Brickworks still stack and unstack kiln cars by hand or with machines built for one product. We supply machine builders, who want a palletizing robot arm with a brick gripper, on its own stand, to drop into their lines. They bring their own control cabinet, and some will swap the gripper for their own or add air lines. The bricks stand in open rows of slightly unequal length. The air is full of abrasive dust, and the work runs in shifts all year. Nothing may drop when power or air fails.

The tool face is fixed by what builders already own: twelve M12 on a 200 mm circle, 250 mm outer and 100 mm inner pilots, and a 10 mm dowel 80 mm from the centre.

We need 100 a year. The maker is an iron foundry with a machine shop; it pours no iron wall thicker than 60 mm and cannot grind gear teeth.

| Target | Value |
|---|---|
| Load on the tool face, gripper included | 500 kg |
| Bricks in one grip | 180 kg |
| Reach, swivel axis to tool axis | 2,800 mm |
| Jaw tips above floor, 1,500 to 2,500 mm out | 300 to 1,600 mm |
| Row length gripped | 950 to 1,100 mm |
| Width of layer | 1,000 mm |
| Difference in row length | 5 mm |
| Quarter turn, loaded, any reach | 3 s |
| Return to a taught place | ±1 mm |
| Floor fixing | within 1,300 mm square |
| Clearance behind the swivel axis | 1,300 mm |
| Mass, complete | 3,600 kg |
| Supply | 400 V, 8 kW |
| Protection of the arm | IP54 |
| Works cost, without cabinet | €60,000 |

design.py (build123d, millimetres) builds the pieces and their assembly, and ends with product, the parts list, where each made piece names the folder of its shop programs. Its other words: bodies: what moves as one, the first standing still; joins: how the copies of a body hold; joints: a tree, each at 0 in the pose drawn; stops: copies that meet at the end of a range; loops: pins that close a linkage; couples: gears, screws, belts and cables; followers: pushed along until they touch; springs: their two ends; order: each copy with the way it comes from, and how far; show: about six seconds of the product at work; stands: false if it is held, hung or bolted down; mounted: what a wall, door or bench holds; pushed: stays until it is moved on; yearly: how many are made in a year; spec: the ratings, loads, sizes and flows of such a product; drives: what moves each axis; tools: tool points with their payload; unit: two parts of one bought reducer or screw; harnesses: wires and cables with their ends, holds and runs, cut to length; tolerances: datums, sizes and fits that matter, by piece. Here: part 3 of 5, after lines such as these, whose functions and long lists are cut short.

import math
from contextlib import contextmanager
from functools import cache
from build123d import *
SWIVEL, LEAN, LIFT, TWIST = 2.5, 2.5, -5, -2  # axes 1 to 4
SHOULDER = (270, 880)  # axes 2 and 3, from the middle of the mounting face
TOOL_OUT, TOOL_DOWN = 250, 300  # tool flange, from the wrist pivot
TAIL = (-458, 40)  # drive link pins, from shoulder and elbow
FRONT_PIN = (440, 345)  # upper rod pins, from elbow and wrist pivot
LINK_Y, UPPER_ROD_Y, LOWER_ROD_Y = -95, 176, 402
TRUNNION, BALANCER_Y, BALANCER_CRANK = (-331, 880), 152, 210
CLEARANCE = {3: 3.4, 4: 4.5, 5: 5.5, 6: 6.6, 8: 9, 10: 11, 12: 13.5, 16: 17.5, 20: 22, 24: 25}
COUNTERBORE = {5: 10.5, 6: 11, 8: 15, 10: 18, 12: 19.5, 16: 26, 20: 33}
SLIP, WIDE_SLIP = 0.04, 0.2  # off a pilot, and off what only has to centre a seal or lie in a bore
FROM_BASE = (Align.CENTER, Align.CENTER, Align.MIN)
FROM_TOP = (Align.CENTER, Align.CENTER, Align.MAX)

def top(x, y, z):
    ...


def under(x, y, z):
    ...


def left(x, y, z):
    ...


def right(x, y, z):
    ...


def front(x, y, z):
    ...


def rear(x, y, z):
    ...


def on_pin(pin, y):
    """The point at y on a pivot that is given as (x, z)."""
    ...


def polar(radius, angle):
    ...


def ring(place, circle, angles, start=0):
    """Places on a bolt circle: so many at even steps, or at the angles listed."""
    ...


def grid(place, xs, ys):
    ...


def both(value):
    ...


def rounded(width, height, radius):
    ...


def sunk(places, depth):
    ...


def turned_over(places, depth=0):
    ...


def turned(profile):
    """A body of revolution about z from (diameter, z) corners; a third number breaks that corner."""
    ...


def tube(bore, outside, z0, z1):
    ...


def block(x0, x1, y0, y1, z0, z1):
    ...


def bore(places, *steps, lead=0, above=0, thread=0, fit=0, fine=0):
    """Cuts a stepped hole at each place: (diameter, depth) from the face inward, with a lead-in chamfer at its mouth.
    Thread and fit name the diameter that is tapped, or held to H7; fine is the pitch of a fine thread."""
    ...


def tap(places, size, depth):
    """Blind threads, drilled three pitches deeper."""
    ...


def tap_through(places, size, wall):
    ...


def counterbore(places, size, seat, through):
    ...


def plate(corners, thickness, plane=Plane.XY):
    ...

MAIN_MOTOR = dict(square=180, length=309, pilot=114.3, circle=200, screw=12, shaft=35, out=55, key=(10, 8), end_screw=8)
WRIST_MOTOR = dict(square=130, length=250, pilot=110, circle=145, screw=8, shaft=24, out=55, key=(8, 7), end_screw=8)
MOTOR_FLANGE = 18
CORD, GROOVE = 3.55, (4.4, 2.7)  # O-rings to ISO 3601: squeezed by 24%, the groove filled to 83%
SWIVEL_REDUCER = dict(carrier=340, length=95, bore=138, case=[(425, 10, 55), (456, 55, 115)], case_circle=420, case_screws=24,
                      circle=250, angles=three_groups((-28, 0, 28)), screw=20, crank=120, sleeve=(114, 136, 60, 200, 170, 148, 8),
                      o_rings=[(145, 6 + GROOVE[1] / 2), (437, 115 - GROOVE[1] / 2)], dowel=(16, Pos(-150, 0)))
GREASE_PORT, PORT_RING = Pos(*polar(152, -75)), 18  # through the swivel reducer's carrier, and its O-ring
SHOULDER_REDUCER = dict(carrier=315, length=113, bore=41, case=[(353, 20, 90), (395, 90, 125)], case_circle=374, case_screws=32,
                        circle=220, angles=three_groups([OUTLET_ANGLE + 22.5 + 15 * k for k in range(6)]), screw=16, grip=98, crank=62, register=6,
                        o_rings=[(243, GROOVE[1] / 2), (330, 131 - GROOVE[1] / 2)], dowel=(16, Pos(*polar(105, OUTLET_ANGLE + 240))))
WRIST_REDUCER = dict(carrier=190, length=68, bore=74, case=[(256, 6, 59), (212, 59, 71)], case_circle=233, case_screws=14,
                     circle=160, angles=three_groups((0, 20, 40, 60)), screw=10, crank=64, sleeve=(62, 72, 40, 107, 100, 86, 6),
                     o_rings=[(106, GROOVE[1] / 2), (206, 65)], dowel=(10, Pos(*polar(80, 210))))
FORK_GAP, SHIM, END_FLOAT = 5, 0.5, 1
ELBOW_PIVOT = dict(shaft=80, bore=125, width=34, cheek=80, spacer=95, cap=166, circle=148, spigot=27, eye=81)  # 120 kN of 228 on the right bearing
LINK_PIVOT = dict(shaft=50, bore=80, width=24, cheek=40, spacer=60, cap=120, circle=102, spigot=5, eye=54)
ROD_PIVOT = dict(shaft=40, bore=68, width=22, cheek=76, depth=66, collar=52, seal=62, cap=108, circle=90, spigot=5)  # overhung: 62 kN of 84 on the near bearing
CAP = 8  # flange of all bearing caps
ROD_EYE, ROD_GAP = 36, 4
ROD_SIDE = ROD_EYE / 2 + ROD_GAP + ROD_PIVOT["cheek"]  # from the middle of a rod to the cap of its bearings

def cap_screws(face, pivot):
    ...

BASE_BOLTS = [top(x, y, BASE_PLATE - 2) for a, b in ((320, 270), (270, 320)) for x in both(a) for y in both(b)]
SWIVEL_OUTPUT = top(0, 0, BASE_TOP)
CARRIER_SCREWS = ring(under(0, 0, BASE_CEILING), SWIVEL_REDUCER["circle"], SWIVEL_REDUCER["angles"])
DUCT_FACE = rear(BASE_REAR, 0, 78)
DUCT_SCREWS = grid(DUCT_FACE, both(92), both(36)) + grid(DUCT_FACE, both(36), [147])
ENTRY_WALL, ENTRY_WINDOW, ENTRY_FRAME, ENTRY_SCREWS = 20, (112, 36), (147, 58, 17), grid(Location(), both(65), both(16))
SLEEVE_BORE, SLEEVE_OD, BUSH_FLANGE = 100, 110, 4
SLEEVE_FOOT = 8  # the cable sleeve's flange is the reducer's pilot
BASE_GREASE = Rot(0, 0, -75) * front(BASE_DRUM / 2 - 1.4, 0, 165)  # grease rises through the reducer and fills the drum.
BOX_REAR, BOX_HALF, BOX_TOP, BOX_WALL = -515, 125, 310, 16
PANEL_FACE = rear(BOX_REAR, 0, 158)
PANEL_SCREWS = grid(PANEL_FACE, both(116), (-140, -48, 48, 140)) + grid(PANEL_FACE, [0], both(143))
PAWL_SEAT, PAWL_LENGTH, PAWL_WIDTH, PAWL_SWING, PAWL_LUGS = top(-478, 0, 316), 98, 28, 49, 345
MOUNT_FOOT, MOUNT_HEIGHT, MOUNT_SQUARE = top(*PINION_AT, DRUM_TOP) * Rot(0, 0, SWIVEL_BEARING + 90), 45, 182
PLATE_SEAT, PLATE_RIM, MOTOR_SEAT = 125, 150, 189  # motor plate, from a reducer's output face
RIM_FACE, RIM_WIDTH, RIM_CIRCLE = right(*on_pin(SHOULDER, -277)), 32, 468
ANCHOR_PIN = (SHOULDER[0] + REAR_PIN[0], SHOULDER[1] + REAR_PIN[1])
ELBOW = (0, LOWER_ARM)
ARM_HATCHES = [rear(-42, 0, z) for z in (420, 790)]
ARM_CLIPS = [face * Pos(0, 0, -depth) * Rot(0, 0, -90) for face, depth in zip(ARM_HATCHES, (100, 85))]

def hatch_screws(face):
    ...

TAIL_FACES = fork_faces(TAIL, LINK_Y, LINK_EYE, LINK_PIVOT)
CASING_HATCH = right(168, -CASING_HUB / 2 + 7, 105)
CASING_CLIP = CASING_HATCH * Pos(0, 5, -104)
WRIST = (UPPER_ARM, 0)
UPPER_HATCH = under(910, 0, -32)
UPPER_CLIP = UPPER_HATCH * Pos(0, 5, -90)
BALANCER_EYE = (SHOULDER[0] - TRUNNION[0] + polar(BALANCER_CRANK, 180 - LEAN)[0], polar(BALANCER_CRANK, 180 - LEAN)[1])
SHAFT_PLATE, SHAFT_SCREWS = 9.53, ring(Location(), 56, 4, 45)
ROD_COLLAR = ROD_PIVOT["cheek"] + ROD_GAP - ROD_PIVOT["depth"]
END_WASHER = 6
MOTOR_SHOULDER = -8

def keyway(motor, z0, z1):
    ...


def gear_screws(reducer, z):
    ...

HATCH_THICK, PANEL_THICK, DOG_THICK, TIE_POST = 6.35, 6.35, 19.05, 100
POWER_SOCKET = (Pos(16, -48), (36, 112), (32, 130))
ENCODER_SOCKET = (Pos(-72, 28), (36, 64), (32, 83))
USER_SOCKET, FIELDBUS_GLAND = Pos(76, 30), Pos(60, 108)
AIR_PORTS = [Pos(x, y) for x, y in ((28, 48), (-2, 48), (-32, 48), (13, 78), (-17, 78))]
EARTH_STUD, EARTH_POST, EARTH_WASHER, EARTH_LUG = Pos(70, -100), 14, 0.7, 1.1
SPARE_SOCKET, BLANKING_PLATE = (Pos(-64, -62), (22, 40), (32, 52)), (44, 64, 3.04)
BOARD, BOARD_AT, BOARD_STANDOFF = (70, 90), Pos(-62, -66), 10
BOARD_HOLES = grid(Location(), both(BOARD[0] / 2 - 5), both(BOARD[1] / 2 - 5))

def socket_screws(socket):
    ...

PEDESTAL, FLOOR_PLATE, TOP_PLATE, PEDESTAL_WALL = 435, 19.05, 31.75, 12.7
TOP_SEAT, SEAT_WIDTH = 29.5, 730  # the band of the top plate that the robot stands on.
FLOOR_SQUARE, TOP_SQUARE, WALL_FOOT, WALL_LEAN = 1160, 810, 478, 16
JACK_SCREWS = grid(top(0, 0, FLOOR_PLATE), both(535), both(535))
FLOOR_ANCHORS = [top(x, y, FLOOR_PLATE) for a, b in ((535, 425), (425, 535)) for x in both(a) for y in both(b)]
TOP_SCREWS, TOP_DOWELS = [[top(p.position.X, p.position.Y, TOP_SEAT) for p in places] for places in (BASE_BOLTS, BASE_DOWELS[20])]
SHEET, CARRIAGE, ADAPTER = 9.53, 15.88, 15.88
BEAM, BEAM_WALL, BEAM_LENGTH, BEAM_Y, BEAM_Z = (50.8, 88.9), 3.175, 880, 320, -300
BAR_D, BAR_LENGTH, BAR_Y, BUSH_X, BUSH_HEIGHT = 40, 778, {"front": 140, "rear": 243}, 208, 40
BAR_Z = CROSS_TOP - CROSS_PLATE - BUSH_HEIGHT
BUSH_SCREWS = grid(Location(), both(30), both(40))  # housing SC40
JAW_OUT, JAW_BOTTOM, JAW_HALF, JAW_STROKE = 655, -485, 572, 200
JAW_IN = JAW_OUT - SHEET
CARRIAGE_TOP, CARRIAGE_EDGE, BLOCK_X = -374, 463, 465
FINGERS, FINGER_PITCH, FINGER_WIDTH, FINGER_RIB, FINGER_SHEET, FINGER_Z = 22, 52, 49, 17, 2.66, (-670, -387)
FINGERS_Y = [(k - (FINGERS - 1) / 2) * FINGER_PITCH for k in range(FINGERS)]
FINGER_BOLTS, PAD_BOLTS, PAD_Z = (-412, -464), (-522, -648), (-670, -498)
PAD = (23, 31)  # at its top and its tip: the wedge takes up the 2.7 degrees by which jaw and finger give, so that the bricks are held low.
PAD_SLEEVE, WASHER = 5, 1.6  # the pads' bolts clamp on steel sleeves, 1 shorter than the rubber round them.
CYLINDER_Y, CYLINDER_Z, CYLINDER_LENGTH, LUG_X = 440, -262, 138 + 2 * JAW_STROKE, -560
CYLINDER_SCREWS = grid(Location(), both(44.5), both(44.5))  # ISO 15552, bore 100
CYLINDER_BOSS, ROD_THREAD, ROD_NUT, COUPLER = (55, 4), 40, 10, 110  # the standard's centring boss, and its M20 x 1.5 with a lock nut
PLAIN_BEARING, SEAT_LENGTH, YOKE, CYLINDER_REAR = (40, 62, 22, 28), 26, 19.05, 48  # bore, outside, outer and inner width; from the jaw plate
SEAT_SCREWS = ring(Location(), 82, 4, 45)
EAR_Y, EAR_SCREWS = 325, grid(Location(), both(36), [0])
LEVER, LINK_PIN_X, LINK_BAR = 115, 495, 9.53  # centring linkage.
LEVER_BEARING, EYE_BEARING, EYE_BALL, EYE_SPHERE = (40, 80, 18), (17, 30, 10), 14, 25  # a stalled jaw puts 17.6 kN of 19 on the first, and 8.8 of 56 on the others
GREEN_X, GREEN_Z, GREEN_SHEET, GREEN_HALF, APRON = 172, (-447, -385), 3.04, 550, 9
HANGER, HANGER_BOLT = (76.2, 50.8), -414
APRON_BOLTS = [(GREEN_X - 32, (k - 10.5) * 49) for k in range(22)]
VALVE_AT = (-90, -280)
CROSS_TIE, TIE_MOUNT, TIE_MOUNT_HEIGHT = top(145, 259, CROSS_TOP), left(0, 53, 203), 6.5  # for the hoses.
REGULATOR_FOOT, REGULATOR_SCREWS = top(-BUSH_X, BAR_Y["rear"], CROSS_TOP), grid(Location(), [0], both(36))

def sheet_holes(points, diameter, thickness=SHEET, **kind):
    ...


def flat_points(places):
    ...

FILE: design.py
def mirrored(corners):
    return corners + [(-c[0], *c[1:]) for c in corners[::-1]]


EAR_Z = {"front": -335, "rear": -345}
JAW_TABS = grid(Location(), both(393), [-178])  # each with a screw for a hose clip


def jaw_holes(jaw):
    sheet_holes([(y, z) for y in FINGERS_Y for z in FINGER_BOLTS], 8, thread=8)  # the fingers' screws stand fast in the plate
    sheet_holes(flat_points(Pos(y, EAR_Z[jaw]) * s for y in both(EAR_Y) for s in EAR_SCREWS), 8, thread=8)


@cache
def make_front_jaw_plate():
    with BuildPart() as jaw:
        add(plate(mirrored([(JAW_HALF, JAW_BOTTOM, 4), (JAW_HALF, -318, 20), (510, -305, 10), (510, -203, 25), (406, -203, 6), (406, -157, 4), (380, -157, 4), (380, -203, 20),
                            (345, -290, 20), (235, -290, 20), (205, -258, 20)]), SHEET))
        sheet_holes(flat_points(JAW_TABS), CLEARANCE[8])
        jaw_holes("front")
        sheet_holes([(y, CYLINDER_Z) for y in both(CYLINDER_Y)], 56)
        sheet_holes(flat_points(Pos(y, CYLINDER_Z) * s for y in both(CYLINDER_Y) for s in SEAT_SCREWS), CLEARANCE[8])
        sheet_holes([(VALVE_AT[0] + y, VALVE_AT[1]) for y in both(40)], 6, thread=6)
        add(Pos(0, -325) * plate(rounded(460, 14, 6), SHEET), mode=Mode.SUBTRACT)
    return jaw.part


@cache
def make_rear_jaw_plate():
    with BuildPart() as jaw:
        add(plate(mirrored([(JAW_HALF, JAW_BOTTOM, 4), (JAW_HALF, -360, 4), (395, -360, 6), (390, -325, 6), (260, -325, 6), (255, -360, 6)]), SHEET))
        jaw_holes("rear")
    return jaw.part


BLOCK, BLOCK_SOCKET = (84, 80, 66), 70
BLOCK_SCREWS = grid(under(BLOCK[0] / 2, 0, 0), both(30), both(29))


def carriage(jaw, half):
    with BuildPart() as deck:
        add(plate([(CARRIAGE_EDGE, -half, 20), (JAW_IN, -JAW_HALF + 12), (JAW_IN, JAW_HALF - 12), (CARRIAGE_EDGE, half, 20)], CARRIAGE))
        sheet_holes(flat_points(Pos(BLOCK_X, y) * s for y in both(BAR_Y[jaw]) for s in BLOCK_SCREWS), CLEARANCE[10], CARRIAGE)
        sheet_holes([(LINK_PIN_X, 0)], EYE_BEARING[0], CARRIAGE, fit=EYE_BEARING[0])
        add(Pos(585, 0) * plate(rounded(36, 120, 17), CARRIAGE), mode=Mode.SUBTRACT)
    return deck.part


@cache
def make_front_carriage():
    return carriage("front", 460)


@cache
def make_rear_carriage():
    return carriage("rear", 480)


GUSSETS_Y = {jaw: [k * FINGER_PITCH for k in (-8, -inner, inner, 8)] for jaw, inner in (("front", 4), ("rear", 2))}  # between two fingers


@cache
def make_jaw_gusset():
    """Under a carriage, from the corner that it braces. It ends 3 above the apron's underside."""
    foot = GREEN_Z[0] - APRON + 3 - CARRIAGE_TOP + CARRIAGE
    with BuildPart() as gusset:
        add(plate([(0, 0), (-165, 0), (-165, -30, 6), (-45, -36, 40), (-10, foot, 4), (0, foot)], SHEET))
        sheet_holes([(-145, -16), (-65, -16)], 10)
    return gusset.part


@cache
def make_lug_rib():
    """On the rear carriage, from the jaw plate along the inner edge of a rod lug."""
    return plate([(0, 0), (0, 45), (-30, 62, 20), (-100, 62, 20), (-178, 40, 8), (-178, 0)], SHEET)


@cache
def make_cylinder_gusset():
    """On the front carriage, to either side of a cylinder: it braces the jaw plate, and keeps the barrel from turning."""
    return plate([(0, 0), (0, 145), (-14, 145, 6), (-88, 14, 6), (-88, 0)], SHEET)


@cache
def make_bearing_seat():
    """The jaw plate shuts the bearing in."""
    _, outside, width, _ = PLAIN_BEARING
    with BuildPart() as seat:
        add(turned([(outside, 0, 0.5), (100, 0, 1), (100, SEAT_LENGTH, 1), (51, SEAT_LENGTH, 0.5), (51, width), (outside, width)]))
        tap_through(turned_over(SEAT_SCREWS), 8, SEAT_LENGTH)
    return seat.part


BALL_FACES = [(PLAIN_BEARING[2] + side * PLAIN_BEARING[3]) / 2 for side in both(1)]


@cache
def make_yoke_stud():
    d, (near, far) = PLAIN_BEARING[0] - SLIP, BALL_FACES
    return turned([(CLEARANCE[12], near + 0.5), (d, near + 0.5, 1), (d, far), (45, far), (45, CYLINDER_REAR - YOKE, 0.5), (CLEARANCE[12], CYLINDER_REAR - YOKE)])


@cache
def make_cylinder_yoke():
    with BuildPart() as yoke:
        add(plate(rounded(112, 112, 10), YOKE))
        sheet_holes(flat_points(CYLINDER_SCREWS), CLEARANCE[10], YOKE)
        bore(under(0, 0, 0), (CYLINDER_BOSS[0], CYLINDER_BOSS[1] + 1), lead=0.5, fit=CYLINDER_BOSS[0])
        tap_through(top(0, 0, YOKE), 12, YOKE - CYLINDER_BOSS[1] - 1)
    return yoke.part

@cache
def make_jaw_cheek():
    with BuildPart() as cheek:
        add(plate([(0, 0), (0, 58), (-18, 58, 6), (-52, 32, 20), (-125, 32, 12), (-125, -38, 12), (-45, -38, 20), (-16, -75, 6), (0, -75), (0, -SHEET), (-34, -SHEET), (-34, 0)], SHEET))
        sheet_holes([(-58, -18), (-100, -18)], 12)
    return cheek.part


@cache
def make_lifting_ear():
    with BuildPart() as ear:
        add(plate([(-56, -20, 6), (56, -20, 6), (56, 135, 14), (-56, 135, 14)], SHEET))
        sheet_holes([(0, 82)], 68)
        sheet_holes(flat_points(EAR_SCREWS), CLEARANCE[8])
    return ear.part


LUG_WIDTH, LUG_THICK = 96, 25.4


@cache
def make_rod_lug():
    with BuildPart() as lug:
        add(plate(mirrored([(LUG_WIDTH / 2, CARRIAGE_TOP), (LUG_WIDTH / 2, CYLINDER_Z + 42, 10)]), LUG_THICK))
        sheet_holes([(0, CYLINDER_Z)], CLEARANCE[20], LUG_THICK)
        sheet_holes([(0, CYLINDER_Z - 52)], 42, LUG_THICK)
    return lug.part


@cache
def make_bar_block():
    with BuildPart() as holder:
        add(Pos(BLOCK[0] / 2, 0) * plate(rounded(*BLOCK[:2], 4), BLOCK[2]))
        bore(rear(0, 0, BAR_Z - CARRIAGE_TOP), (BAR_D + SLIP, BLOCK_SOCKET), (CLEARANCE[12], BLOCK[0]), lead=1)
        tap(BLOCK_SCREWS, 10, 22)
    return holder.part


@cache
def make_finger():
    """A shallow channel, with its ribs outward."""
    half, t = FINGER_WIDTH / 2, FINGER_SHEET
    with BuildPart() as finger:
        add(plate(mirrored([(half, 0, 2 * t), (half, FINGER_RIB), (half - t, FINGER_RIB), (half - t, t, t)]), FINGER_Z[1] - FINGER_Z[0], Plane.XZ.offset(-FINGER_Z[1])))
        sheet_holes([(0, z) for z in FINGER_BOLTS + PAD_BOLTS], CLEARANCE[8], t)
    return finger.part


@cache
def make_grip_pad():
    """The heads of its bolts lie under its face."""
    with BuildPart() as pad:
        add(Pos(0, sum(PAD_Z) / 2) * plate(rounded(FINGER_WIDTH - 2, PAD_Z[1] - PAD_Z[0], 2), PAD[1] + 1))
        split(bisect_by=Plane((0, PAD_Z[0], PAD[1]), z_dir=(0, PAD[1] - PAD[0], PAD_Z[1] - PAD_Z[0])), keep=Keep.BOTTOM)
        bore([top(0, z, PAD[1]) for z in PAD_BOLTS], (COUNTERBORE[8], PAD[1] - PAD_SLEEVE - 1), (10, PAD[1]))
    return pad.part


GREEN_FLANGES = (20, 54, 20)  # top flange, sole, lip
GREEN_HOLES = (-440, -160, -70, 70, 160, 440)


@cache
def make_centre_beam():
    t, (z0, z1), (upper, sole, lip) = GREEN_SHEET, GREEN_Z, GREEN_FLANGES
    section = [(0, z0, 2 * t), (0, z1, 2 * t), (-upper, z1), (-upper, z1 - t), (-t, z1 - t, t), (-t, z0 + t, t), (t - sole, z0 + t, t), (t - sole, z0 + lip), (-sole, z0 + lip), (-sole, z0, 2 * t)]
    with BuildPart() as beam:
        add(Pos(GREEN_X, 0) * plate(section, 2 * GREEN_HALF, Plane.XZ.offset(-GREEN_HALF)))
        bore([front(GREEN_X, y, HANGER_BOLT) for y in GREEN_HOLES], (22, t))
        bore([front(GREEN_X, y, HANGER_BOLT) for y in both(BEAM_Y)], (CLEARANCE[12], t))
        bore([under(x, y, z0) for x, y in APRON_BOLTS], (CLEARANCE[8], t))
    return beam.part


@cache
def make_apron():
    """A stiff board over the middle of the rows: it keeps them from buckling upward as the jaws close."""
    with BuildPart() as apron:
        add(Pos(GREEN_X - 120, 0) * plate(rounded(240, 2 * GREEN_HALF, 4), APRON))
        sheet_holes(APRON_BOLTS, CLEARANCE[8], APRON)
    return apron.part


# ================================================================ standard parts
HEAD = {3: (5.5, 2.5), 4: (7, 3), 5: (8.5, 4), 6: (10, 5), 8: (13, 6), 10: (16, 8), 12: (18, 10), 16: (24, 14), 20: (30, 17)}  # ISO 4762: head, key
BUTTON = {6: (10.5, 3.3, 4), 8: (14, 4.4, 5)}  # ISO 7380: head, height, key
HEXAGON = {8: (13, 5.3, 6.8), 12: (18, 7.5, 10.8), 16: (24, 10, 14.8), 20: (30, 12.5, 18), 24: (36, 15, 21.5)}  # ISO 4017, 4032: flats, head, nut


def hexagon(flats, z0, z1):
    return plate([polar(flats / math.sqrt(3), 60 * k) for k in range(6)], z1 - z0, Plane.XY.offset(z0))


@cache
def make_screw(size, length):
    with BuildPart() as screw:
        add(turned([(0, -length), (size, -length), (size, 0), (HEAD[size][0], 0), (HEAD[size][0], size, size / 12), (0, size)]))
        add(hexagon(HEAD[size][1], size / 2, size), mode=Mode.SUBTRACT)
    return screw.part


@cache
def make_button_screw(size, length):
    head, height, key = BUTTON[size]
    with BuildPart() as screw:
        add(turned([(0, -length), (size, -length), (size, 0), (head, 0), (head, height / 4), (key * 1.4, height), (0, height)]))
        add(hexagon(key, height / 3, height), mode=Mode.SUBTRACT)
    return screw.part


@cache
def make_bolt(size, length):
    with BuildPart() as bolt:
        add(hexagon(HEXAGON[size][0], 0, HEXAGON[size][1]))
        Cylinder(size / 2, length, align=FROM_TOP)
    return bolt.part


@cache
def make_set_screw(size, length):
    with BuildPart() as screw:
        add(turned([(0, -length), (size, -length, 0.6), (size, 0), (0, 0)]))
        add(hexagon(size / 2, -0.4 * size, 0), mode=Mode.SUBTRACT)
    return screw.part


@cache
def make_nylon_nut(size):
    flats, _, height = HEXAGON[size]
    with BuildPart() as nut:
        add(hexagon(flats, 0, height))
        add(turned([(0, height), (0.94 * flats, height), (0.8 * flats, height + 0.3 * size), (0, height + 0.3 * size)]))
        Hole(size / 2)
    return nut.part


@cache
def make_flange_nut():
    with BuildPart() as nut:
        add(make_nylon_nut(8))
        add(turned([(8, 0), (17.9, 0), (17.9, 1.2), (8, 3)]))
    return nut.part


@cache
def make_nut(size):
    with BuildPart() as nut:
        add(hexagon(HEXAGON[size][0], 0, HEXAGON[size][2]))
        Hole(size / 2)
    return nut.part


@cache
def make_ring(inside, outside, width):
    """Washers and plain bushes."""
    return tube(inside, outside, 0, width)


@cache
def make_o_ring(inside):
    return Solid.make_torus((inside + CORD) / 2, CORD / 2)


@cache
def make_dowel(size, length):
    return turned([(0, 0), (size, 0, 0.6), (size, length, 0.6), (0, length)])


DIAMOND_PINS = {8: (24, 12), 10: (20, 10), 16: (35, 20), 20: (50, 25)}  # length, and that of the round shank which is pressed in.
PIN_PRESS = 0.03  # on that shank, in an H7 hole


@cache
def make_diamond_pin(size):
    """Its head bears on two lands only: it sets the angle about a dowel or pilot that lies along x, and leaves their distance free."""
    length, shank = DIAMOND_PINS[size]
    with BuildPart() as pin:
        add(turned([(0, 0), (size + PIN_PRESS, 0, 0.6), (size + PIN_PRESS, shank), (size - SLIP, shank), (size - SLIP, length, 0.6), (0, length)]))
        with BuildSketch(Plane.XY.offset(shank)):
            Circle(size)
            Polygon((0.4 * size, 0), (0, 0.7 * size), (-0.4 * size, 0), (0, -0.7 * size), mode=Mode.SUBTRACT)
        extrude(amount=length, mode=Mode.SUBTRACT)
    return pin.part


@cache
def make_seal(shaft, outside, width):
    return turned([(shaft, 1), (shaft + 3, 0), (shaft + 4, width - 2), (outside - 3, width - 2), (outside - 3, 0), (outside, 0), (outside, width), (shaft + 1, width), (shaft, 3)])


@cache
def make_cup(shaft, outside, width):
    """Outer ring of a taper roller bearing, with its back on z = 0."""
    section = outside - shaft
    return turned([(outside - 0.42 * section, 0), (outside, 0, 0.8), (outside, 0.78 * width), (outside - 0.16 * section, 0.78 * width)])


@cache
def make_cone(shaft, outside, width):
    """Inner ring of a taper roller bearing, with its rollers as one band."""
    section = outside - shaft
    track = lambda share: outside - (0.42 - share / 3) * section - 0.06
    return turned([(shaft, 0), (shaft + 0.25 * section, 0), (shaft + 0.25 * section, 0.1 * width), (track(0.1), 0.1 * width), (track(0.75), 0.75 * width),
                   (shaft + 0.5 * section, 0.82 * width), (shaft + 0.5 * section, width), (shaft, width, 0.8)])


@cache
def make_outer_ring(shaft, outside, width):
    """With the balls or rollers and the seals."""
    return tube(shaft + 0.32 * (outside - shaft) + 0.1, outside, 0, width)


@cache
def make_inner_ring(shaft, outside, width):
    return tube(shaft, shaft + 0.32 * (outside - shaft), 0, width)


@cache
def make_standoff(size, flats, length, stud):
    with BuildPart() as standoff:
        add(hexagon(flats, 0, length))
        Cylinder(size / 2, stud, align=FROM_TOP)
        bore(top(0, 0, length), (size, 2 * size))
    return standoff.part


@cache
def make_grease_nipple(size=6):
    with BuildPart() as nipple:
        add(turned([(0, -5.5), (size, -5.5), (size, 3), (4.5, 4), (4.5, 6), (6.5, 7.5), (4, 10.5), (0, 10.5)]))
        add(hexagon(size + 1, 0, 3))
    return nipple.part


@cache
def make_shoulder_screw(size, length):
    with BuildPart() as screw:
        add(turned([(0, -16), (10, -16), (10, 0), (size - 0.05, 0), (size - 0.05, length), (18, length), (18, length + 9, 1), (0, length + 9)]))
        add(hexagon(6, length + 4, length + 9), mode=Mode.SUBTRACT)
    return screw.part


@cache
def make_stop_buffer():
    return turned([(0, -12), (8, -12), (8, 0), (50, 0), (50, 15, 3), (0, 15)])


# ================================================================ servo motors: the flange on z = 0, the shaft toward -z, the sockets toward -y
MOTORS = {"main": MAIN_MOTOR, "wrist": WRIST_MOTOR}


def motor_sockets(motor):
    """The mouths of the power socket and the encoder socket."""
    return right(0, -motor["square"] / 2 - 38, motor["length"] - 92), right(0, -44, motor["length"] - 14)


@cache
def make_motor_case(kind):
    """With the rotor's bearings."""
    motor = MOTORS[kind]
    side, length = motor["square"], motor["length"]
    screws = ring(top(0, 0, MOTOR_FLANGE), motor["circle"], 4, 45)
    power, encoder = motor_sockets(motor)
    with BuildPart() as case:
        add(plate(rounded(side, side, 12), length - 45))
        chamfer(case.faces().sort_by(Axis.Z)[-1].edges(), 4)
        with Locations(*screws):  # flutes for the key
            Box(side / 4.6, side / 4.6, length, align=FROM_BASE, mode=Mode.SUBTRACT)
        for z in (40, length - 120):  # seams of the end shields
            add(block(-side, side, -side, side, z, z + 2) - block(*both(side / 2 - 1.5), *both(side / 2 - 1.5), z, z + 2), mode=Mode.SUBTRACT)
        for turn in range(4):  # cooling ribs
            for x in (-side / 6, -side / 18, side / 18, side / 6):
                add(Rot(0, 0, 90 * turn) * block(x - side / 36, x + side / 36, side / 2 - 4, side, 48, length - 130), mode=Mode.SUBTRACT)
        add(turned([(0, -5), (motor["pilot"] - SLIP, -5, 0.5), (motor["pilot"] - SLIP, 5), (0.76 * side, 6), (0.76 * side, length - 22, 6), (0, length - 22)]))
        add(plate(rounded(70, 70, 10), 26, Plane.XY.offset(length - 26)))
        add(power * block(-32, 32, -36, 36, -42, -18))
        add(power * Solid.make_cylinder(20, 20, Plane.XY.offset(-20)))
        add(encoder * Solid.make_cylinder(7, 12, Plane.XY.offset(-12)))
        bore(screws, (CLEARANCE[motor["screw"]], MOTOR_FLANGE))
        journal = motor["shaft"] + 10.06
        add(turned([(0, -5), (journal, -5), (journal, 30), (0.74 * side, 30), (0.74 * side, length - 75), (journal, length - 75), (journal, length - 55),
                    (62, length - 55), (62, length - 24), (0, length - 24)]), mode=Mode.SUBTRACT)
    return case.part


@cache
def make_motor_stator(kind):
    motor = MOTORS[kind]
    return tube(0.46 * motor["square"], 0.74 * motor["square"], 34, motor["length"] - 118)


@cache
def make_motor_brake(kind):
    motor = MOTORS[kind]
    return tube(motor["shaft"] + 11, 0.7 * motor["square"], motor["length"] - 110, motor["length"] - 75)


@cache
def make_motor_encoder(kind):
    return tube(10.2, 62, MOTORS[kind]["length"] - 50, MOTORS[kind]["length"] - 26)


@cache
def make_motor_rotor(kind):
    """With its key."""
    motor = MOTORS[kind]
    d, length, (width, height) = motor["shaft"], motor["length"], motor["key"]
    pack = 0.46 * motor["square"] - 1.5
    with BuildPart() as rotor:
        add(turned([(0, -motor["out"]), (d, -motor["out"], 1), (d, MOTOR_SHOULDER), (d + 10, MOTOR_SHOULDER), (d + 10, 44), (pack, 44), (pack, length - 128),
                    (d + 10, length - 128), (d + 10, length - 56), (10, length - 56), (10, length - 30), (0, length - 30)]))
        add(block(0, d / 2 + height / 2 - 0.6, *both(width / 2), -50, -12))
        bore(under(0, 0, -motor["out"]), (motor["end_screw"], 22))
    return rotor.part


PLUG_EXIT = top(0, 0, 62) * right(0, -62, 0)


@cache
def make_motor_plug():
    """An angled power plug; its cable leaves toward the motor's flange."""
    with BuildPart() as plug:
        add(turned([(0, 0), (40, 0), (40, -14), (46, -14), (46, 20, 2), (34, 20), (34, 80, 8), (0, 80)]))
        add(PLUG_EXIT * turned([(0, -62), (26, -62), (26, -24), (32, -24), (32, 0, 3), (0, 0)]))
    return plug.part


# ================================================================ cycloidal reducers: lobes, pins and teeth are left off.
REDUCERS = {"swivel": SWIVEL_REDUCER, "shoulder": SHOULDER_REDUCER, "wrist": WRIST_REDUCER}


def crank_places(unit):
    group = unit["angles"][:len(unit["angles"]) // 3]
    return ring(Location(), 2 * unit["crank"], 3, sum(group) / len(group) + 60)


def disc_levels(unit):
    return 0.42 * unit["length"], 0.6 * unit["length"], 0.78 * unit["length"]


def carrier_posts(unit, grown=0):
    """Three posts tie the two halves of the carrier together, through windows in the discs."""
    group, radius = unit["angles"][:len(unit["angles"]) // 3], unit["circle"] / 2
    with BuildPart() as posts:
        with BuildSketch():
            for k in range(3):
                SlotArc(Edge.make_three_point_arc(*[polar(radius, 120 * k + a) for a in (group[0], sum(group) / len(group), group[-1])]), 1.7 * unit["screw"] + grown)
        extrude(amount=unit["length"])
    return posts.part


def case_screws(unit):
    z = unit["case"][0][1] if unit is WRIST_REDUCER else unit["case"][1][2]
    return ring((under if unit is WRIST_REDUCER else top)(0, 0, z), unit["case_circle"], unit["case_screws"])


def output_screws(unit):
    return turned_over(ring(Location(), unit["circle"], unit["angles"]))


def o_ring_groove(inside, z, pilot=0):
    """In a face, or round a pilot."""
    width, depth = GROOVE
    if pilot:
        return tube(pilot - 2 * depth, pilot, z - width / 2, z + width / 2)
    return tube(inside + CORD - width, inside + CORD + width, z - depth / 2, z + depth / 2)


@cache
def make_reducer_case(kind):
    unit = REDUCERS[kind]
    (d0, z0, z1), (d1, _, z2) = unit["case"]
    with BuildPart() as case:
        add(turned([(unit["carrier"] + 0.06, z0), (d0 - SLIP, z0, 1), (d0 - SLIP, z1), (d1 - SLIP, z1), (d1 - SLIP, z2, 1), (unit["carrier"] + 0.06, z2)]))
        if "register" in unit:
            add(tube(unit["carrier"] + 0.06, d0 - SLIP, z2, z2 + unit["register"]))
        add(o_ring_groove(*unit["o_rings"][1], d1 * (kind == "wrist")), mode=Mode.SUBTRACT)
        if kind == "wrist":
            counterbore(case_screws(unit), 8, 18, z1 - z0)
        else:
            bore(case_screws(unit), (12, 28) if kind == "swivel" else (CLEARANCE[12], z2 - z1))
    return case.part


@cache
def make_reducer_carrier(kind):
    unit = REDUCERS[kind]
    low, _, high = disc_levels(unit)
    with BuildPart() as carrier:
        add(turned([(unit["bore"], 0), (unit["carrier"] - SLIP, 0, 1), (unit["carrier"] - SLIP, low), (unit["bore"], low)]))
        add(carrier_posts(unit))
        add(tube(unit["bore"], unit["carrier"] - SLIP, high, unit["length"]))
        bore(sunk(crank_places(unit), -unit["length"]), (0.3 * unit["crank"], 0.8 * unit["length"]))
        if kind == "shoulder":
            counterbore(turned_over(output_screws(unit), unit["length"]), unit["screw"], unit["length"] - unit["grip"], unit["length"])
        else:
            bore(output_screws(unit), (unit["screw"], 1.8 * unit["screw"]))
        dowel, place = unit["dowel"]
        bore(turned_over([place]), (dowel, dowel + 1))
        if kind == "swivel":
            bore(turned_over([GREASE_PORT]), (8, low))
            add(GREASE_PORT * o_ring_groove(PORT_RING, GROOVE[1] / 2), mode=Mode.SUBTRACT)
        if kind != "wrist":
            bore(under(0, 0, 0), (160 if kind == "swivel" else 100, 6))
        add(o_ring_groove(*unit["o_rings"][0]), mode=Mode.SUBTRACT)
    return carrier.part


@cache
def make_reducer_disc(kind):
    unit = REDUCERS[kind]
    low, middle, _ = disc_levels(unit)
    with BuildPart() as disc:
        add(tube(unit["bore"] + 6, unit["carrier"] - 3, 0.5, middle - low - 0.5))
        add(carrier_posts(unit, 4), mode=Mode.SUBTRACT)
        bore(sunk(crank_places(unit), low - middle), (0.3 * unit["crank"], middle - low))
    return disc.part


@cache
def make_reducer_crankshaft(kind):
    unit = REDUCERS[kind]
    d, length, wheel = 0.3 * unit["crank"], unit["length"], min(2 * unit["crank"] - unit["bore"], unit["carrier"] - 2 * unit["crank"] - 1)
    return turned([(0, 0.2 * length), (d, 0.2 * length), (d, length + 2), (wheel, length + 2), (wheel, length + 12), (0, length + 12)])


@cache
def make_reducer_input(kind):
    unit = REDUCERS[kind]
    with BuildPart() as gear:
        if kind == "shoulder":
            add(turned([(15, 90), (39, 90), (39, 126), (60, 126), (60, MOTOR_SEAT + MOTOR_SHOULDER, 1), (35, MOTOR_SEAT + MOTOR_SHOULDER), (35, 132), (9, 132), (9, 100), (15, 100)]))
            add(keyway(MAIN_MOTOR, 134, MOTOR_SEAT), mode=Mode.SUBTRACT)
        else:
            inside, outside, z0, z1, flange, _, screw = unit["sleeve"]
            add(turned([(inside, z0), (outside, z0), (outside, z1 - 14), (flange, z1 - 14), (flange, z1, 0.5), (inside, z1)]))
            bore(gear_screws(unit, z1), (screw, 14))
    return gear.part


# ================================================================ other bought units
ELBOW_RACE, ELBOW_RIB = 117, 6


@cache
def make_elbow_bearing_outer():
    """Its one rib, toward the cap, locates the arm in that direction."""
    outside, width = ELBOW_PIVOT["bore"], ELBOW_PIVOT["width"]
    return turned([(112, 0), (outside, 0), (outside, width), (ELBOW_RACE, width), (ELBOW_RACE, ELBOW_RIB - 0.1), (112, ELBOW_RIB - 0.1)])


@cache
def make_elbow_bearing_inner():
    """With its rollers, as one ring."""
    shaft, width, over = ELBOW_PIVOT["shaft"], ELBOW_PIVOT["width"], ELBOW_RACE - 0.05
    return turned([(shaft, 0), (95, 0), (95, ELBOW_RIB), (over, ELBOW_RIB), (over, width - ELBOW_RIB), (95, width - ELBOW_RIB), (95, width), (shaft, width)])


@cache
def make_eye_bearing_outer():
    with BuildPart() as race:
        add(tube(*EYE_BEARING[:2], 0, EYE_BEARING[2]))
        with Locations((0, 0, EYE_BEARING[2] / 2)):
            Sphere(EYE_SPHERE / 2 + 0.05, mode=Mode.SUBTRACT)
    return race.part


@cache
def make_eye_bearing_inner():
    with BuildPart() as ball:
        add(tube(*EYE_BEARING[:2], 0, EYE_BALL))
        with Locations((0, 0, EYE_BALL / 2)):
            Sphere(EYE_SPHERE / 2, mode=Mode.INTERSECT)
    return ball.part


@cache
def make_rod_end():
    """Spherical rod end: the eye about z, the shank toward -x."""
    with BuildPart() as end:
        Cylinder(36.5, 19)
        add(rear(-30, 0, 0) * Solid.make_cylinder(15, 80))
        Hole(20.55)
    return end.part


@cache
def make_rod_end_ball():
    return tube(30, 41, -11, 11)


@cache
def make_plain_bearing():
    """Both rings as one."""
    shaft, outside, width, _ = PLAIN_BEARING
    return turned([(shaft, BALL_FACES[0]), (45, BALL_FACES[0]), (48, 0), (outside, 0, 1), (outside, width, 1), (48, width), (45, BALL_FACES[1]), (shaft, BALL_FACES[1])])


@cache
def make_guide_bar():
    with BuildPart() as bar:
        add(turned([(0, -BAR_LENGTH), (BAR_D, -BAR_LENGTH, 1.5), (BAR_D, 0, 1.5), (0, 0)]))
        tap(top(0, 0, 0), 12, 24)
    return bar.part


@cache
def make_linear_bush():
    """Its seat on z = 0, the shaft along x."""
    with BuildPart() as bush:
        add(plate(mirrored([(51, 0), (51, 62), (30, 62), (22, 78)]), 90, Plane.YZ.offset(-45)))
        bore([front(45, 0, BUSH_HEIGHT), rear(-45, 0, BUSH_HEIGHT)], (60, 5), (BAR_D + 0.06, 46))
        bore(turned_over(BUSH_SCREWS), (10, 25))
    return bush.part


CYLINDER_CAP, CYLINDER_PISTON = 45, 48
CYLINDER_PORTS = [left(0, 78, z) for z in (22, CYLINDER_LENGTH - 22)]


@cache
def make_cylinder_barrel():
    """From its rear face along z, with a push-in flow control in each port."""
    with BuildPart() as barrel:
        add(plate(rounded(106, 106, 16), CYLINDER_LENGTH))
        for turn in range(4):
            for x in both(20):  # sensor slots
                add(Rot(0, 0, 90 * turn) * block(x - 2.5, x + 2.5, 50.5, 54, 0, CYLINDER_LENGTH), mode=Mode.SUBTRACT)
        for z in (0, CYLINDER_LENGTH - CYLINDER_CAP):
            add(plate(rounded(112, 112, 10), CYLINDER_CAP, Plane.XY.offset(z)))
        Cylinder((CYLINDER_BOSS[0] - WIDE_SLIP) / 2, CYLINDER_BOSS[1], align=FROM_TOP)
        bore(under(0, 0, -CYLINDER_BOSS[1]), (30, 12))
        add(tube(25, 55, CYLINDER_LENGTH, CYLINDER_LENGTH + 24))
        for port in CYLINDER_PORTS:
            add(port * Solid.make_cylinder(11, 24, Plane.XY.offset(-24)))
        bore(top(0, 0, CYLINDER_LENGTH + 24), (25.06, 24 + CYLINDER_CAP), (100, 24 + CYLINDER_LENGTH - CYLINDER_CAP))
        bore(turned_over(CYLINDER_SCREWS), (10, 18))
    return barrel.part


ROD_TIP = JAW_IN - CYLINDER_REAR - LUG_X
ROD_END = ROD_TIP - COUPLER + 26  # 4 of thread are left to either side, to set both cylinders to one length


@cache
def make_cylinder_rod():
    """Fully out."""
    piston = CYLINDER_LENGTH - CYLINDER_CAP
    return turned([(0, piston - CYLINDER_PISTON), (99.9, piston - CYLINDER_PISTON), (99.9, piston), (25, piston), (25, ROD_END - ROD_THREAD), (20, ROD_END - ROD_THREAD),
                   (20, ROD_END), (0, ROD_END)])


@cache
def make_rod_coupler():
    with BuildPart() as coupler:
        add(turned([(0, -COUPLER), (30, -COUPLER), (30, -92), (56, -92, 3), (56, -34, 3), (28, -34), (28, 0), (0, 0)]))
        add(hexagon(32, -COUPLER, -96))
        add(hexagon(30, -12, 0))
        bore([under(0, 0, -COUPLER), top(0, 0, 0)], (20, 32))
    return coupler.part


# Two switches on the right cylinder sense its piston at the ends of the stroke. Bricks are held when the pressure is up and neither answers.
SWITCH_LENGTH = 30
JAW_SWITCHES = {"open": Pos(-20, 53, CYLINDER_LENGTH - CYLINDER_CAP - CYLINDER_PISTON / 2) * Rot(0, 180, 0), "empty": Pos(-20, 53, CYLINDER_CAP + CYLINDER_PISTON / 2)}
SWITCH_LEAD, SWITCH_TIE = top(0, 2.2, SWITCH_LENGTH / 2), left(0, 53, 300)


@cache
def make_cylinder_switch():
    """Its own screw wedges it in a sensor slot."""
    return block(-2.5, 2.5, -2.5, 4.5, *both(SWITCH_LENGTH / 2))


VALVE_PORTS = {"supply": top(20, 72, 66), "left rear": rear(-72, 84, 28), "right rear": front(72, 84, 28), "left front": top(-45, 50, 66), "right front": top(48, 50, 66)}
VALVE_SOCKET, VALVE_INPUTS = top(-12, 98, 56), {"open": top(14, 44, 54), "empty": front(60, 48, 36)}
VALVE_SCREWS = grid(top(0, 0, 4), both(40), [0])


@cache
def make_valve():
    """On its foot, with pressure switch, two sensor inputs, pilot check valves and push-in fittings."""
    with BuildPart() as valve:
        add(block(-55, 55, -12, 40, 0, 4))
        add(Pos(0, 64) * plate(rounded(120, 62, 4), 54))
        add(Pos(-12, 100) * plate(rounded(34, 30, 4), 56))
        add(left(32, 90, 26) * turned([(0, 0), (34, 0), (34, 28, 4), (0, 28)]))
        for port in VALVE_PORTS.values():
            add(port * Solid.make_cylinder(8, 14, Plane.XY.offset(-14)))
        bore(VALVE_SCREWS, (CLEARANCE[6], 4))
    return valve.part


REGULATOR_PORTS = {"in": rear(-39, 0, 70), "out": front(39, 0, 70)}


@cache
def make_regulator():
    with BuildPart() as regulator:
        add(plate(rounded(40, 88, 4), 4))
        add(turned([(0, 0), (38, 0), (38, 128, 4), (0, 128)]))
        add(plate(rounded(50, 50, 5), 50, Plane.XY.offset(45)))
        for port in REGULATOR_PORTS.values():
            add(port * Solid.make_cylinder(8, 16, Plane.XY.offset(-16)))
        bore(sunk(REGULATOR_SCREWS, -4), (CLEARANCE[6], 4))
    return regulator.part


SOCKET_DEPTH = 12  # behind the panel's outer face


@cache
def make_panel_socket(cut_out, screws):
    """A heavy-duty bulkhead housing with its insert."""
    with BuildPart() as socket:
        add(plate(rounded(screws[0] + 12, screws[1] + 12, 4), 4))
        add(plate(rounded(cut_out[0] + 6, cut_out[1] + 6, 5), 28))
        add(plate(rounded(cut_out[0] - 1, cut_out[1] - 1, 3), SOCKET_DEPTH, Plane.XY.offset(-SOCKET_DEPTH)))
        add(plate(rounded(*cut_out, 3), 16, Plane.XY.offset(12)), mode=Mode.SUBTRACT)
        bore(grid(top(0, 0, 12), (-10, 0, 10), [k * 9 for k in range(-int(cut_out[1] / 22), int(cut_out[1] / 22) + 1)]), (3.5, 8))
        bore(grid(top(0, 0, 4), both(screws[0] / 2), both(screws[1] / 2)), (CLEARANCE[4], 4))
    return socket.part


@cache
def make_bulkhead(thread, flats, height, mouth, floor=2):
    """A round socket, air union or gland that a thin nut holds in the panel."""
    with BuildPart() as fitting:
        add(hexagon(flats, 0, 7))
        add(turned([(0, -14), (thread, -14), (thread, 1), (flats - 2, 1), (flats - 2, height, 1), (mouth, height), (mouth, floor), (0, floor)]))
    return fitting.part


SHACKLE_BAR, SHACKLE_JAW, SHACKLE_LEG = 9, RIM_WIDTH + 1, 75


@cache
def make_shackle():
    """Its jaw lies under z = 0, and it hangs toward -y."""
    near, far = SHACKLE_BAR / 2, -SHACKLE_JAW - SHACKLE_BAR / 2
    with BuildPart() as shackle:
        with BuildLine(Plane.YZ) as bow:
            Line((-8, near), (-SHACKLE_LEG, near))
            ThreePointArc((-SHACKLE_LEG, near), (-SHACKLE_LEG - (near - far) / 2, (near + far) / 2), (-SHACKLE_LEG, far))
            Line((-SHACKLE_LEG, far), (-8, far))
        with BuildSketch(Plane((0, -8, near), z_dir=(0, -1, 0))):
            Circle(SHACKLE_BAR / 2 - 0.25)
        sweep(path=bow.wire())
        for z in (near, far):
            add(tube(12, 25, z - SHACKLE_BAR / 2, z + SHACKLE_BAR / 2))
        bore(top(0, 0, SHACKLE_BAR), (12.5, SHACKLE_BAR))
    return shackle.part


@cache
def make_shackle_pin():
    end = -SHACKLE_JAW - SHACKLE_BAR
    with BuildPart() as pin:
        add(turned([(0, end), (11.9, end, 1), (11.9, SHACKLE_BAR), (20, SHACKLE_BAR), (20, SHACKLE_BAR + 4), (0, SHACKLE_BAR + 4)]))
        add(plate([(-9, 10), (9, 10), (9, 30, 8), (-9, 30, 8)], 6, Plane.XZ.offset(-3)))
    return pin.part


AIR_TUBE = 10  # outside diameter, to ISO 14743
TUBE_STOP = 2  # the floor of a union's mouth, against which the hose is pushed.


@cache
def make_air_plug():
    return turned([(0, -6.5), (AIR_TUBE, -6.5, 0.5), (AIR_TUBE, 0), (12, 0), (12, 10, 1), (0, 10)])


BUNDLE = 32  # the arm's harness, drawn tight
CLIP_EYE = (0, -BUNDLE / 2 - 14, -BUNDLE / 2 - 1)
ARM_BUNDLE = 18  # what goes on to the wrist
ARM_CLIP_EYE = (0, -ARM_BUNDLE / 2 - 12, ARM_BUNDLE / 2 + 2.5)


@cache
def make_entry_frame():
    """Its slit grommets seal and grip each lead in a hole of its own."""
    width, height, thick = ENTRY_FRAME
    with BuildPart() as frame:
        add(plate(rounded(width, height, 4), thick))
        bore(top(0, 0, thick), (BUNDLE + 1, thick))
        bore(sunk(ENTRY_SCREWS, -thick), (CLEARANCE[5], thick))
    return frame.part


@cache
def make_arm_clip():
    """A cushioned P-clip: its tab on z = 0, its eye along x."""
    with BuildPart() as clip:
        add(front(*ARM_CLIP_EYE) * tube(ARM_BUNDLE, ARM_BUNDLE + 4.6, -9, 9))
        add(block(-7.5, 7.5, ARM_CLIP_EYE[1], 7.5, 0, 1.6))
        bore(top(0, 0, 1.6), (6.4, 1.6))
    return clip.part


@cache
def make_harness_clip():
    """A cushioned P-clip: its tab on z = 0, its eye along x."""
    with BuildPart() as clip:
        add(front(*CLIP_EYE) * tube(BUNDLE, BUNDLE + 7, -12.5, 12.5))
        add(block(-10, 10, CLIP_EYE[1], 10, 0, 2))
        bore(top(0, 0, 2), (8.4, 2))
    return clip.part


@cache
def make_tie_mount():
    with BuildPart() as mount:
        add(plate(rounded(28, 28, 3), 2))
        add(block(-5, 5, -7, 7, 0, TIE_MOUNT_HEIGHT))
        add(block(-6, 6, -3, 3, 2, 4.5), mode=Mode.SUBTRACT)
    return mount.part


@cache
def make_thin_nut(thread, flats, height=3):
    with BuildPart() as nut:
        add(hexagon(flats, 0, height))
        Hole(thread / 2)
    return nut.part


# ================================================================ where the links stand
FLOOR = Rot(0, 0, 180 - SWIVEL)
BASE = FLOOR * Pos(0, 0, PEDESTAL)
TURRET = BASE * Rot(0, 0, SWIVEL)
LOWER = TURRET * Pos(*on_pin(SHOULDER, 0)) * Rot(0, LEAN, 0)
CRANK = TURRET * Pos(*on_pin(SHOULDER, 0)) * Rot(0, -LIFT, 0)
ROCKER = LOWER * Pos(*on_pin(ELBOW, 0)) * Rot(0, -LEAN, 0)
UPPER = ROCKER * Rot(0, -LIFT, 0)
HAND = UPPER * Pos(*on_pin(WRIST, 0)) * Rot(0, LIFT, 0)
TOOL = HAND * Pos(TOOL_OUT, 0, -TOOL_DOWN) * Rot(0, 0, TWIST)
LINK = CRANK * Pos(*on_pin(TAIL, LINK_Y)) * Rot(0, LEAN + LIFT, 0)
LOWER_ROD = TURRET * Pos(*on_pin(ANCHOR_PIN, LOWER_ROD_Y)) * Rot(0, LEAN, 0)
UPPER_ROD = ROCKER * Pos(*on_pin(FRONT_PIN, UPPER_ROD_Y)) * Rot(0, -LIFT, 0)
BALANCER = TURRET * Pos(*on_pin(TRUNNION, BALANCER_Y)) * Rot(0, -math.degrees(math.atan2(BALANCER_EYE[1], BALANCER_EYE[0])), 0)
JAWS = {"front": TOOL, "rear": TOOL * Rot(0, 0, 180)}

# ================================================================ the fitter's list: places, bodies, joins and order
PLACES, BODIES, JOINS, OPEN_STEPS = {}, {"base": []}, [], [[]]
# Cap screws are of class 12.9. Every thread without a lock nut is set with thread locker. Liquid gasket seals the faces of the gear rooms
# that have no O-ring, the plugs, the connector box and its panel. Neither compound is drawn or listed as a join.
HERE = Location()
UP, DOWN = (0, 0, 1), (0, 0, -1)


def point(place, at=(0, 0, 0)):
    return [round(v, 4) for v in (place * Pos(*at)).position]


def direction(place, way=UP):
    return [round(v, 6) for v in (place * Pos(*way)).position - place.position]


def copy_of(piece, body, place):
    PLACES.setdefault(piece, []).append(place)
    name = f"{piece}-{len(PLACES[piece])}"
    BODIES.setdefault(body, []).append(name)
    return name


def step(names, place, way, travel):
    OPEN_STEPS[-1].append({"put": names, "from": direction(place, way), "travel": travel})
    return names


def bring_in(frame, *moves):
    """The last step takes several straight moves, listed from its place outward."""
    OPEN_STEPS[-1][-1] = {"put": OPEN_STEPS[-1][-1]["put"], "path": [direction(frame, move) for move in moves]}


def put(piece, body, frame, places=HERE, way=UP, travel=60):
    """Copies of one piece, which all come from one side."""
    places = [frame * p for p in (places if isinstance(places, list) else [places])]
    return step([copy_of(piece, body, p) for p in places], places[0], way, travel)


def put_unit(parts, place, way=UP, travel=60):
    """The parts of one bought unit: (piece, body) or (piece, body, its place in the unit)."""
    return step([copy_of(piece, body, place * (at[0] if at else HERE)) for piece, body, *at in parts], place, way, travel)


def screws(size, length, body, frame, places, grip=0, kind="Screw", deep=0):
    """Screws whose heads bear so far above the places."""
    return put(f"{kind} M{size}x{length}", body, frame, sunk(places if isinstance(places, list) else [places], -grip), travel=length + deep + 2)


def join(first, second, how):
    JOINS.extend([a, b, how] for a in first for b in second)


@contextmanager
def aside(name, frame, way, travel):
    """What is put together on the bench, and then goes in as one."""
    OPEN_STEPS.append([])
    yield
    steps = OPEN_STEPS.pop()
    OPEN_STEPS[-1].append({"group": name, "steps": steps})
    step(["@" + name], frame, way, travel)


def put_motor(kind, fixed, turning, place, phase=0):
    name = kind.capitalize() + " motor "
    return put_unit([(name + part, fixed) for part in ("case", "stator", "brake", "encoder")] + [(name + "rotor", turning, Rot(0, 0, phase))], place)


def put_reducer(kind, case, carrier, gear, place, turn):
    """With its O-rings. Discs and crankshafts go round with the carrier."""
    unit, name, turned_by = REDUCERS[kind], kind.capitalize() + " reducer ", Rot(0, 0, turn)
    put_unit([(name + "case", case), (name + "carrier", carrier, turned_by), *[(name + "input", gear)] * bool(gear)]
             + [(name + "disc", carrier, turned_by * Pos(0, 0, z)) for z in disc_levels(unit)[:2]]
             + [(name + "crankshaft", carrier, turned_by * p) for p in crank_places(unit)], place)
    for (inside, z), body, way in zip(unit["o_rings"], (carrier, case), (DOWN, UP)):
        put(f"O-ring {inside}x{CORD}", body, place, top(0, 0, z), way, 110)


def put_taper_bearing(name, housing, shaft, back, way, travel=60):
    return put_unit([(name + " cup", housing), (name + " cone", shaft)], back, way, travel)


def fit_sealed_bearing(name, seat, housing, shaft, place, way=UP):
    join(put_unit([(name + " outer", housing), (name + " inner", shaft)], place, way)[:1], seat, "press")


def close_pivot(cap, pivot, body, face, nipple=top(0, 0, CAP), beyond=10):
    """Beyond: how far shim and cap come along the shaft."""
    put(f"Shim {pivot['bore']}", body, face, top(0, 0, -pivot["spigot"]), travel=pivot["spigot"] + beyond)
    fit_cap(cap, pivot, body, face, nipple, beyond)


def fit_cap(cap, pivot, body, face, nipple, beyond):
    put(cap, body, face, travel=pivot["spigot"] + beyond)
    screws(6, 18, body, face, cap_screws(HERE, pivot), CAP)
    put("Grease nipple", body, face, nipple, travel=10)

def fit_cheek(fork, middle, face):
    """Seal, taper roller bearing and cap in one cheek of a fork."""
    host = {"crank": "Crank-1", "upper arm": "Elbow casing-1", "wrist": "Wrist housing-1"}[fork]
    join(put("Seal 60x80", fork, face, top(0, 0, 1 - LINK_PIVOT["cheek"]), travel=LINK_PIVOT["cheek"]), [host], "press")
    put_taper_bearing("Link bearing", fork, middle, face * under(0, 0, -LINK_PIVOT["spigot"]), DOWN, LINK_PIVOT["cheek"])
    close_pivot("Link cap", LINK_PIVOT, fork, face)


def fit_shaft_plate(end):
    put("Shaft plate", "upper arm", UPPER, end)
    screws(8, 25, "upper arm", UPPER * end, SHAFT_SCREWS, SHAFT_PLATE, "Button screw")


def fit_diamond_pin(size, body, frame, place, partner, host):
    """Its lands stand across the line to its partner."""
    length, shank = DIAMOND_PINS[size]
    toward = (place.inverse() * partner).position
    seat = place * Pos(0, 0, -shank) * Rot(0, 0, math.degrees(math.atan2(toward.Y, toward.X)))
    join(put(f"Diamond pin {size}x{length}", body, frame, seat, travel=length), host, "press")


def fit_dowel_pair(size, body, frame, places, host):
    length, shank = DIAMOND_PINS[size]
    join(put(f"Dowel {size}x{length}", body, frame, sunk(places[:1], shank)), host, "press")
    fit_diamond_pin(size, body, frame, places[1], places[0], host)


def fit_carrier_dowel(unit, body, output, host):
    size, place = unit["dowel"]
    fit_diamond_pin(size, body, output, place, HERE, host)


def fit_link_pivot(fork, frame):
    middle = frame * right(*on_pin(TAIL, LINK_Y))
    join(put("Link shaft", "drive link", middle, travel=140), ["Drive link-1"], "press")
    for face in TAIL_FACES:
        put("Link spacer", "drive link", frame * face, top(0, 0, -LINK_PIVOT["cheek"] - FORK_GAP), travel=48)
        fit_cheek(fork, "drive link", frame * face)


def fit_rod_pivot(housing, body, eye, rod, face):
    """The pin goes in from the cap's side, between its two bearings, and is drawn into the rod's eye."""
    put("Rod collar", rod, face, top(0, 0, -ROD_PIVOT["depth"] - ROD_COLLAR), travel=85)
    join(put("Seal 52x62", body, face, top(0, 0, 1 - ROD_PIVOT["cheek"]), travel=80), [housing], "press")
    cone = put_taper_bearing("Rod bearing", body, rod, face * top(0, 0, -ROD_PIVOT["depth"]), UP, 70)[1]
    join(put("Rod pin", rod, face, travel=120), [cone, eye], "press")
    put_taper_bearing("Rod bearing", body, rod, face * under(0, 0, -ROD_PIVOT["spigot"]), DOWN, 30)
    close_pivot("Rod cap", ROD_PIVOT, body, face)
    end = under(0, 0, -ROD_SIDE - ROD_EYE / 2)
    put("End washer", rod, face, end, travel=10)
    screws(12, 25, rod, face, end, END_WASHER)


def fit_grease_ports(body, frame, inlet, plug):
    put("Grease nipple", body, frame, inlet, travel=10)
    screws(8, 8, body, frame, plug, kind="Set screw")


HATCHES = [("lower arm", LOWER, *pair) for pair in zip(ARM_HATCHES, ARM_CLIPS)] + [("upper arm", UPPER, CASING_HATCH, CASING_CLIP), ("upper arm", UPPER, UPPER_HATCH, UPPER_CLIP)]


def fit_harness():
    """Once the harness is drawn in, its clips are closed through the open hatches, and its entry frame through the open connector box."""
    for body, frame, hatch, seat in HATCHES:
        put("Arm clip", body, frame, seat, travel=110)
        screws(6, 12, body, frame, seat, 1.6, deep=100)
        put("Hatch cover", body, frame, hatch, travel=20)
        screws(6, 16, body, frame, hatch_screws(hatch), HATCH_THICK, "Button screw")
    put("Entry frame", "base", BASE, DUCT_FACE, travel=180)
    screws(5, 25, "base", BASE * DUCT_FACE, ENTRY_SCREWS, ENTRY_FRAME[2], deep=150)


def fit_pedestal():
    sole = put("Floor plate", "base", FLOOR)
    walls = [put("Pedestal wall", "base", FLOOR, Rot(0, 0, 90 * k) * Location((0, -WALL_FOOT, FLOOR_PLATE), (90 - WALL_LEAN, 0, 0)), (0, *polar(1, 90 + WALL_LEAN)))[0] for k in range(4)]
    deck = put("Top plate", "base", BASE, top(0, 0, -TOP_SEAT))
    join(walls, sole + deck, "weld")  # MAG fillets, inside and outside
    for k in range(4):
        join([walls[k - 1]], [walls[k]], "weld")
    fit_dowel_pair(20, "base", BASE, sunk(TOP_DOWELS, TOP_SEAT), deck)
    put("Nut M24", "base", FLOOR, JACK_SCREWS)
    screws(24, 140, "base", FLOOR, JACK_SCREWS, 140 - FLOOR_PLATE, "Bolt")
    put("Floor anchor", "base", FLOOR, FLOOR_ANCHORS)


def fit_base():
    with aside("base", BASE, UP, 100):
        fit_carrier_dowel(SWIVEL_REDUCER, "base", BASE * SWIVEL_OUTPUT, put("Base", "base", BASE))
        join(put("Cable bush", "base", BASE * SWIVEL_OUTPUT, top(0, 0, -SLEEVE_FOOT - BUSH_FLANGE)), ["Base-1"], "press")
        put("Swivel sleeve", "base", BASE, SWIVEL_OUTPUT)
        with aside("swivel reducer", BASE, UP, 300):
            put_reducer("swivel", "turret", "base", "swivel input", TURRET * SWIVEL_OUTPUT, turn=-SWIVEL)
            put(f"O-ring {PORT_RING}x{CORD}", "base", BASE * SWIVEL_OUTPUT * GREASE_PORT, top(0, 0, GROOVE[1] / 2), DOWN)
        screws(20, 65, "base", BASE, CARRIER_SCREWS, -5)
        put("Large grease nipple", "base", BASE, BASE_GREASE, travel=10)
    put("Washer M20", "base", BASE, BASE_BOLTS)
    screws(20, 70, "base", BASE, BASE_BOLTS, 3, "Bolt")
    put("Connector box", "base", BASE, way=(-1, 0, 0))
    screws(12, 35, "base", BASE, DUCT_SCREWS, BOX_WALL, deep=150)
    put("Stop pawl", "stop pawl", BASE, PAWL_SEAT)
    put("Shoulder screw 12x20", "base", BASE, PAWL_SEAT)


PANEL = BASE * PANEL_FACE
PANEL_OUTSIDE = PANEL * top(0, 0, PANEL_THICK)
SPARE_UNIONS = []


def fit_user_ports(body, panel, socket, ports, gland):
    for piece, thread, place in [("User socket", 25, socket), *[("Air union", 20, port) for port in ports], ("Fieldbus gland", 20, gland)]:
        fitting = put(piece, body, panel, place * Pos(0, 0, PANEL_THICK))
        put(f"Thin nut M{thread}", body, panel, turned_over([place]))
        if piece == "Air union" and place is not ports[0]:
            SPARE_UNIONS.append((fitting, body, PLACES[piece][-1]))


def fit_panel():
    with aside("panel", PANEL, UP, 60):
        put("Connector panel", "base", PANEL)
        for piece, socket in (("Power socket", POWER_SOCKET), ("Encoder socket", ENCODER_SOCKET)):
            put(piece, "base", PANEL_OUTSIDE, socket[0])
            screws(4, 10, "base", PANEL_OUTSIDE, socket_screws(socket), 4)
        put("Blanking plate", "base", PANEL_OUTSIDE)
        screws(4, 10, "base", PANEL_OUTSIDE, socket_screws(SPARE_SOCKET), BLANKING_PLATE[2])
        fit_user_ports("base", PANEL, USER_SOCKET, AIR_PORTS, FIELDBUS_GLAND)
        put("Board standoff", "base", PANEL * BOARD_AT, turned_over(BOARD_HOLES))
        put("Battery board", "base", PANEL * BOARD_AT, under(0, 0, -BOARD_STANDOFF))
        screws(3, 6, "base", PANEL * BOARD_AT, turned_over(BOARD_HOLES), BOARD_STANDOFF + 1.6)
        put("Toothed washer", "base", PANEL, turned_over([EARTH_STUD]))
        put("Earth stud", "base", PANEL, turned_over([EARTH_STUD], EARTH_WASHER))
        lug = turned_over([EARTH_STUD], EARTH_WASHER + EARTH_POST + EARTH_LUG)  # the earth wire's ring lies under this washer
        put("Toothed washer", "base", PANEL, lug)
        screws(6, 12, "base", PANEL, lug, EARTH_WASHER)
    screws(6, 16, "base", BASE, PANEL_SCREWS, PANEL_THICK, "Button screw")


SWIVEL_MOTOR = TURRET * MOUNT_FOOT * Pos(0, 0, MOUNT_HEIGHT)
